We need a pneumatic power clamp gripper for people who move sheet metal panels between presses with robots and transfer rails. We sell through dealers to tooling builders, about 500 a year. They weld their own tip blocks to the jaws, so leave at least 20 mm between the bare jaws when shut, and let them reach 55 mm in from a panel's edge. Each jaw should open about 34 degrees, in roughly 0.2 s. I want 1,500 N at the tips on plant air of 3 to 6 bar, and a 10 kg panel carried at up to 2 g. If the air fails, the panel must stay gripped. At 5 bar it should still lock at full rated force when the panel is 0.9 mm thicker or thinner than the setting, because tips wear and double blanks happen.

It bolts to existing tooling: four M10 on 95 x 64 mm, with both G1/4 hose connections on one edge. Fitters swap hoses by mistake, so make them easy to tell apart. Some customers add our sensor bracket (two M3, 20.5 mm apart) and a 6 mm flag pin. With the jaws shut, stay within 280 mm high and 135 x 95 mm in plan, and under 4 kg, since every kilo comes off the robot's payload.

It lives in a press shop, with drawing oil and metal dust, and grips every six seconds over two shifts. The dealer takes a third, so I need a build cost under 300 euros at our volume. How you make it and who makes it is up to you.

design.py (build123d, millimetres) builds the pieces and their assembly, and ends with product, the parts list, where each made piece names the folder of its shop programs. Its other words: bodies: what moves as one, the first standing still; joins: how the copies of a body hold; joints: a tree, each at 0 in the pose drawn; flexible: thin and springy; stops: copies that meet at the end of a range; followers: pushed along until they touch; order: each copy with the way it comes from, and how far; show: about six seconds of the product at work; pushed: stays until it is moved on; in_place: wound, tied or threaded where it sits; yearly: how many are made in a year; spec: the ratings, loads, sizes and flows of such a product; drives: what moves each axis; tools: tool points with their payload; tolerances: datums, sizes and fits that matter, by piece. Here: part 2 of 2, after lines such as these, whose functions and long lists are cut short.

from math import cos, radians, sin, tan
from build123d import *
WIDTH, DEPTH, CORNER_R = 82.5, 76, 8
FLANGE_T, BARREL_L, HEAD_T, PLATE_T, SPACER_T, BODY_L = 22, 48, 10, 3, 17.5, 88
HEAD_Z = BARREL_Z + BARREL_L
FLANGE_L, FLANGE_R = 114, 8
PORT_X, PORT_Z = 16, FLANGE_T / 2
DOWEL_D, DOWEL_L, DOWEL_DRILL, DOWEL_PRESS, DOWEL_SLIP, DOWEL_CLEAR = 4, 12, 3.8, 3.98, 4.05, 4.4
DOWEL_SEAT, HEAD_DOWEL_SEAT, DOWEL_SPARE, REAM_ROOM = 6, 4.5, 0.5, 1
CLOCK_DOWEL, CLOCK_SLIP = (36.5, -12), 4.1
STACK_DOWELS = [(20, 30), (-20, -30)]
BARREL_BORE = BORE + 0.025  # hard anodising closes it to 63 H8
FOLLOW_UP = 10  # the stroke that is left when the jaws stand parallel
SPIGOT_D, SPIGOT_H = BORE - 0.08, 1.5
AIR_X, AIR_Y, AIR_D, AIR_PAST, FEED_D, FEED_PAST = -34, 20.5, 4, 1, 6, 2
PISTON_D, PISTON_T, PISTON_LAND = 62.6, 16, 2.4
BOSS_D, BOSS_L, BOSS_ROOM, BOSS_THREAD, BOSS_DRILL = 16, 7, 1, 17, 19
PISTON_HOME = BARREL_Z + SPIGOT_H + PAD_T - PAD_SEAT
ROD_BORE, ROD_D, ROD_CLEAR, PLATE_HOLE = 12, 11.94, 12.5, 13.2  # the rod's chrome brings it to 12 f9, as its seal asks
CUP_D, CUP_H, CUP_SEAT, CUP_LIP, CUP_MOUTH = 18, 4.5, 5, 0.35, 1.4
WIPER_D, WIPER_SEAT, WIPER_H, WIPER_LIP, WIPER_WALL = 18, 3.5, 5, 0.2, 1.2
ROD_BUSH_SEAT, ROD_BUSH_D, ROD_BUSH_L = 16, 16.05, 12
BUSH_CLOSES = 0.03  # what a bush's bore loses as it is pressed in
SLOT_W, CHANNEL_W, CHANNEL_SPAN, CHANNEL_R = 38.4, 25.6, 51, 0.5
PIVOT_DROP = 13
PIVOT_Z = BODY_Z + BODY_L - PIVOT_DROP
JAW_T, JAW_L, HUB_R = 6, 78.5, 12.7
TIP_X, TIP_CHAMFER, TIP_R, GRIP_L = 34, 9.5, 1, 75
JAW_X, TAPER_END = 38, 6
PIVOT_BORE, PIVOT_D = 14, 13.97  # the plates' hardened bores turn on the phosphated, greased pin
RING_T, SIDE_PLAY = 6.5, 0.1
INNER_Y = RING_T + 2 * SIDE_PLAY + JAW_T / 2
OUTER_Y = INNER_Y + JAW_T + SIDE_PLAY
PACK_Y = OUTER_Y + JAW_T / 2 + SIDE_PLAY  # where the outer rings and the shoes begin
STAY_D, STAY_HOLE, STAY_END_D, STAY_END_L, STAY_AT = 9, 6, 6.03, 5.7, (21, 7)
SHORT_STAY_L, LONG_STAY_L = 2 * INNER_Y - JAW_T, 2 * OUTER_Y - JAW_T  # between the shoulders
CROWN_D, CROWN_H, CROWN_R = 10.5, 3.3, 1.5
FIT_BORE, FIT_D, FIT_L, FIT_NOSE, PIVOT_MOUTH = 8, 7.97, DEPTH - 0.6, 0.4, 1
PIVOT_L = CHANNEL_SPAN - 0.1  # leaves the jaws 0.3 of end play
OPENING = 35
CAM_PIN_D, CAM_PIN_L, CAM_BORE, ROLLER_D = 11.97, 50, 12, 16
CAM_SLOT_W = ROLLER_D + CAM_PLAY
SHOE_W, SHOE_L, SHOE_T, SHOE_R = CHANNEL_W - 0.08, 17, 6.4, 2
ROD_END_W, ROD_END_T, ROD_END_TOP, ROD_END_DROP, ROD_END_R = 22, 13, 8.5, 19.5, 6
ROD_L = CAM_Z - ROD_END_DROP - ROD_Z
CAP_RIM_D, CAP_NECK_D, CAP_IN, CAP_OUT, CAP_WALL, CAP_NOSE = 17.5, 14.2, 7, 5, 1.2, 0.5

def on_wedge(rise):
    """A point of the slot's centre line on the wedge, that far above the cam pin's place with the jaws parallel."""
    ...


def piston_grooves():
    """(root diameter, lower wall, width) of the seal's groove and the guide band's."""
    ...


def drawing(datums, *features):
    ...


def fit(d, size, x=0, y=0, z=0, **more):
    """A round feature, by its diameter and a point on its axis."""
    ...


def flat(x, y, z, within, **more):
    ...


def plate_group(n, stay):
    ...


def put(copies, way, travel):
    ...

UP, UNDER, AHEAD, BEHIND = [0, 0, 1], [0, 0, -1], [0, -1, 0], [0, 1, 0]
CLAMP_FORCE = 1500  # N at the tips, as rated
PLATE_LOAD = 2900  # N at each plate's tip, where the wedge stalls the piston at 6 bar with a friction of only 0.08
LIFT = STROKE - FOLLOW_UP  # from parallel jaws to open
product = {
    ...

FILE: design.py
    # Pivot, slots, rollers and channels take plain lithium grease, since a solid lubricant would weaken the lock; bore and seals take their own
    "order": [
        plate_group(3, "Short stay-1"), plate_group(4, "Long stay-1"),
        {"group": "rod", "steps": [{"put": ["Rod end-1"]}, put(["Piston rod-1"], UNDER, 15), put(["Grease nipple-1"], [1, 0, 0], 8), put(["Cam pin-1"], AHEAD, 40)]},
        {"group": "jaws", "steps": [
            {"put": ["@plate 4"]}, put(["Pivot pin-1"], AHEAD, 40), put(["Cam roller-4"], AHEAD, 40),
            put(["@plate 3"], AHEAD, 50), put(["Cam roller-3"], AHEAD, 40),
            put(["Pivot ring-3"], AHEAD, 40), put(["Pivot ring-2"], AHEAD, 40), put(["@rod"], AHEAD, 60),
            put(["Jaw plate-2"], AHEAD, 30), put(["Cam roller-2"], AHEAD, 30),
            put(["Jaw plate-1"], AHEAD, 20), put(["Cam roller-1"], AHEAD, 20),
            put(["Pivot ring-1", "Guide shoe-1"], AHEAD, 15), put(["Pivot ring-4", "Guide shoe-2"], BEHIND, 15)]},
        {"group": "spacer", "steps": [{"put": ["Spacer-1"]}, put(["Rod bush-1"], UNDER, 15), put(["Rod wiper-1"], UP, 8)]},
        {"group": "head", "steps": [
            {"put": ["Cylinder head-1"]}, put(["Passage plug-2"], [-1, 0, 0], 8), put(["Dowel-3", "Dowel-4", "Rod seal-1"], UP, 10),
            put(["Dowel-2", "Shock pad-2", "Barrel seal-2", "Passage seal-2"], UNDER, 10), put(["Seal plate-1"], UP, 12)]},
        {"group": "piston", "steps": [{"put": ["Piston-1"]}, put(["Piston seal-1"], UNDER, 8), {"put": ["Guide band-1"], "in_place": "opened"}]},
        {"group": "flange", "steps": [
            {"put": ["Flange-1"]}, put(["Passage plug-1"], [-1, 0, 0], 8), put(["Dowel-1", "Shock pad-1", "Barrel seal-1", "Passage seal-1"], UP, 10)]},
        {"put": ["Body-1"]},
        put(["Dowel-5", "Dowel-6"], UNDER, 10),
        put(["@jaws"], UP, 170),
        put(["Pivot bolt-1"], AHEAD, 80),
        put(["Pivot screw-1"], BEHIND, 12),
        put(["@spacer"], UNDER, 80),
        put(["@head"], UNDER, 70),
        put(["@piston"], UNDER, 20),
        put(["Barrel-1"], UNDER, 50),
        put(["@flange"], UNDER, 20),
        put([f"Stack screw-{n}" for n in (1, 2, 3, 4)], UNDER, 120),
        put(["Port cap-1", "Port cap-2"], BEHIND, 12),
        put(["Label-1"], AHEAD, 10),
    ],
    "show": [
        {"move": {"piston": LIFT}, "seconds": 1.3},
        {"move": {"piston": 0}, "seconds": 1.2},
        {"move": {"piston": -FOLLOW_UP}, "seconds": 0.6},
        {"move": {"piston": LIFT}, "seconds": 1.6},
        {"move": {"piston": 0}, "seconds": 1.3},
    ],
    "tolerances": {
        "Flange": drawing([[0, FLANGE_L / 2 - FLANGE_R, FLANGE_T], [SPIGOT_D / 2, 0, FLANGE_T + SPIGOT_H / 2]],
                          fit(SPIGOT_D, "h8", z=FLANGE_T + SPIGOT_H / 2), fit(DOWEL_PRESS, "H7", *CLOCK_DOWEL, FLANGE_T - DOWEL_SEAT / 2)),
        "Barrel": drawing([[WIDTH / 2 - 2, 0, 0], [BARREL_BORE / 2, 0, BARREL_L / 2]], fit(BARREL_BORE, "H8", z=BARREL_L / 2, ra=0.4)),
        "Cylinder head": drawing([[WIDTH / 2 - 2, 0, HEAD_T], [CUP_D / 2, 0, HEAD_T - CUP_SEAT / 2]],
                                 fit(SPIGOT_D, "h8", z=-SPIGOT_H / 2), fit(CUP_D, "H9", z=HEAD_T - CUP_SEAT / 2),
                                 fit(DOWEL_PRESS, "H7", *CLOCK_DOWEL, HEAD_DOWEL_SEAT / 2),
                                 *[fit(DOWEL_PRESS, "H7", *at, HEAD_T - HEAD_DOWEL_SEAT / 2, position=0.03) for at in STACK_DOWELS]),
        "Spacer": drawing([[WIDTH / 2 - 2, 0, 0], [ROD_BUSH_SEAT / 2, 0, ROD_BUSH_L / 2]],
                          fit(ROD_BUSH_SEAT, "H7", z=ROD_BUSH_L / 2), fit(WIPER_D, "H8", z=SPACER_T - WIPER_SEAT / 2),
                          *[fit(DOWEL_SLIP, "H7", *at, SPACER_T / 2, position=0.03) for at in STACK_DOWELS]),
        "Body": drawing([[0, DEPTH / 2 - 2, 0], [-CHANNEL_W / 2, PACK_Y + SHOE_T / 2, BODY_L / 2], [0, -CHANNEL_SPAN / 2, BODY_L / 2]],
                        flat(CHANNEL_W / 2, PACK_Y + SHOE_T / 2, BODY_L / 2, 0.02), flat(0, CHANNEL_SPAN / 2, BODY_L / 2, 0.03),
                        *[fit(FIT_BORE, "H7", 0, side * (DEPTH + CHANNEL_SPAN) / 4, BODY_L - PIVOT_DROP, position=0.05) for side in (-1, 1)],
                        *[fit(DOWEL_PRESS, "H7", *at, DOWEL_SEAT / 2, position=0.03) for at in STACK_DOWELS]),
        "Jaw plate": drawing([[JAW_X - 5, 0, -JAW_T / 2], [PIVOT_BORE / 2, 0, 0], [STAY_AT[0] + STAY_HOLE / 2, STAY_AT[1], 0]],
                             fit(PIVOT_BORE, "H6", ra=0.4), fit(STAY_HOLE, "H6", *STAY_AT, position=0.02), flat(JAW_X - 5, 0, JAW_T / 2, 0.015),
                             flat(*tuple(on_wedge(-FOLLOW_UP / 2) + Vector(CAM_SLOT_W / 2, 0)), 0.01, ra=0.4)),
        **{name: drawing([[STAY_D / 2 - 0.5, 0, -length / 2]], flat(STAY_D / 2 - 0.5, 0, length / 2, 0.03),
                         *[fit(STAY_END_D, "h7", z=side * (length + STAY_END_L) / 2) for side in (-1, 1)])
           for name, length in (("Long stay", LONG_STAY_L), ("Short stay", SHORT_STAY_L))},
        "Pivot pin": drawing([[PIVOT_D / 2 - 1, 0, -PIVOT_L / 2]], fit(PIVOT_D, "h6", ra=0.4), fit(FIT_BORE, "H8"), flat(PIVOT_D / 2 - 1, 0, PIVOT_L / 2, 0.03)),
        "Pivot ring": drawing([[HUB_R - 1, 0, -RING_T / 2]], fit(PIVOT_BORE, "H8"), flat(HUB_R - 1, 0, RING_T / 2, 0.015)),
        "Pivot bolt": drawing([[CROWN_D / 2 - 0.5, 0, 0]], fit(FIT_D, "h7", z=-FIT_L / 2)),
        "Cam pin": drawing([[0, 0, -CAM_PIN_L / 2]], fit(CAM_PIN_D, "h6", z=INNER_Y, ra=0.2)),
        "Cam roller": drawing([[ROLLER_D / 2 - 1, 0, -JAW_T / 2]], fit(ROLLER_D, "h6", ra=0.4), fit(CAM_BORE, "H6", ra=0.4), flat(ROLLER_D / 2 - 1, 0, JAW_T / 2, 0.015)),
        "Guide shoe": drawing([[CAM_BORE, 0, -SHOE_T / 2], [-SHOE_W / 2, 0, 0]],
                              fit(CAM_BORE, "H8", position=0.03), flat(SHOE_W / 2, 0, 0, 0.02), flat(CAM_BORE, 0, SHOE_T / 2, 0.03)),
        "Rod end": drawing([[0, -CAM_BORE, -ROD_END_T / 2]], fit(CAM_BORE, "H7", z=ROD_END_T / 3)),
        "Piston rod": drawing([[ROD_D / 2 - 1, 0, 0]], fit(ROD_D, "h7", z=ROD_L / 2, ra=0.2)),
        "Piston": drawing([[BOSS_D, 0, PISTON_T]], *[fit(root, "h9", z=z + width / 2) for root, z, width in piston_grooves()]),
        "Rod bush": drawing([[ROD_BUSH_D / 2 - 1, 0, -ROD_BUSH_L / 2]], fit(ROD_BUSH_D, "h7"), fit(ROD_BORE + BUSH_CLOSES, "H7")),
    },
    "spec": {
        "size": [83, 114 + CAP_OUT, 254],  # with the shipping caps
        "grams": 3280,
        "mates": [["Flange-1", "G1/4"]],
        # The clamping torque is asked only on the wedge; over the rest of the travel the jaws swing free
        "work": [{"drive": "piston", "by": "fluid", "out": "right jaw", "travel": OPENING - 1, "newtons": CLAMP_FORCE * GRIP_L, "rated": 1500}],
        "loads": [{"in": "Barrel-1", "bar": 6},
                  *[{"on": f"Jaw plate-{n}", "newtons": PLATE_LOAD, "way": [side, 0, 0], "at": [side * HUB_R, y, PIVOT_Z + GRIP_L]}
                    for n, side, y in ((1, -1, -OUTER_Y), (2, 1, -INNER_Y), (3, 1, INNER_Y), (4, -1, OUTER_Y))]],
        "flows": [
            {"of": "air", "bar": 6, "in": [PORT_X, FLANGE_L / 2 - CAP_IN - 2, PORT_Z], "out": [PORT_X, AIR_Y, PISTON_HOME + 1], "bore": 3.5},
            {"of": "air", "bar": 6, "in": [-PORT_X, FLANGE_L / 2 - CAP_IN - 2, PORT_Z], "out": [-PORT_X, AIR_Y, HEAD_Z - 2 * SPIGOT_H], "bore": 3.5}],
    },
}
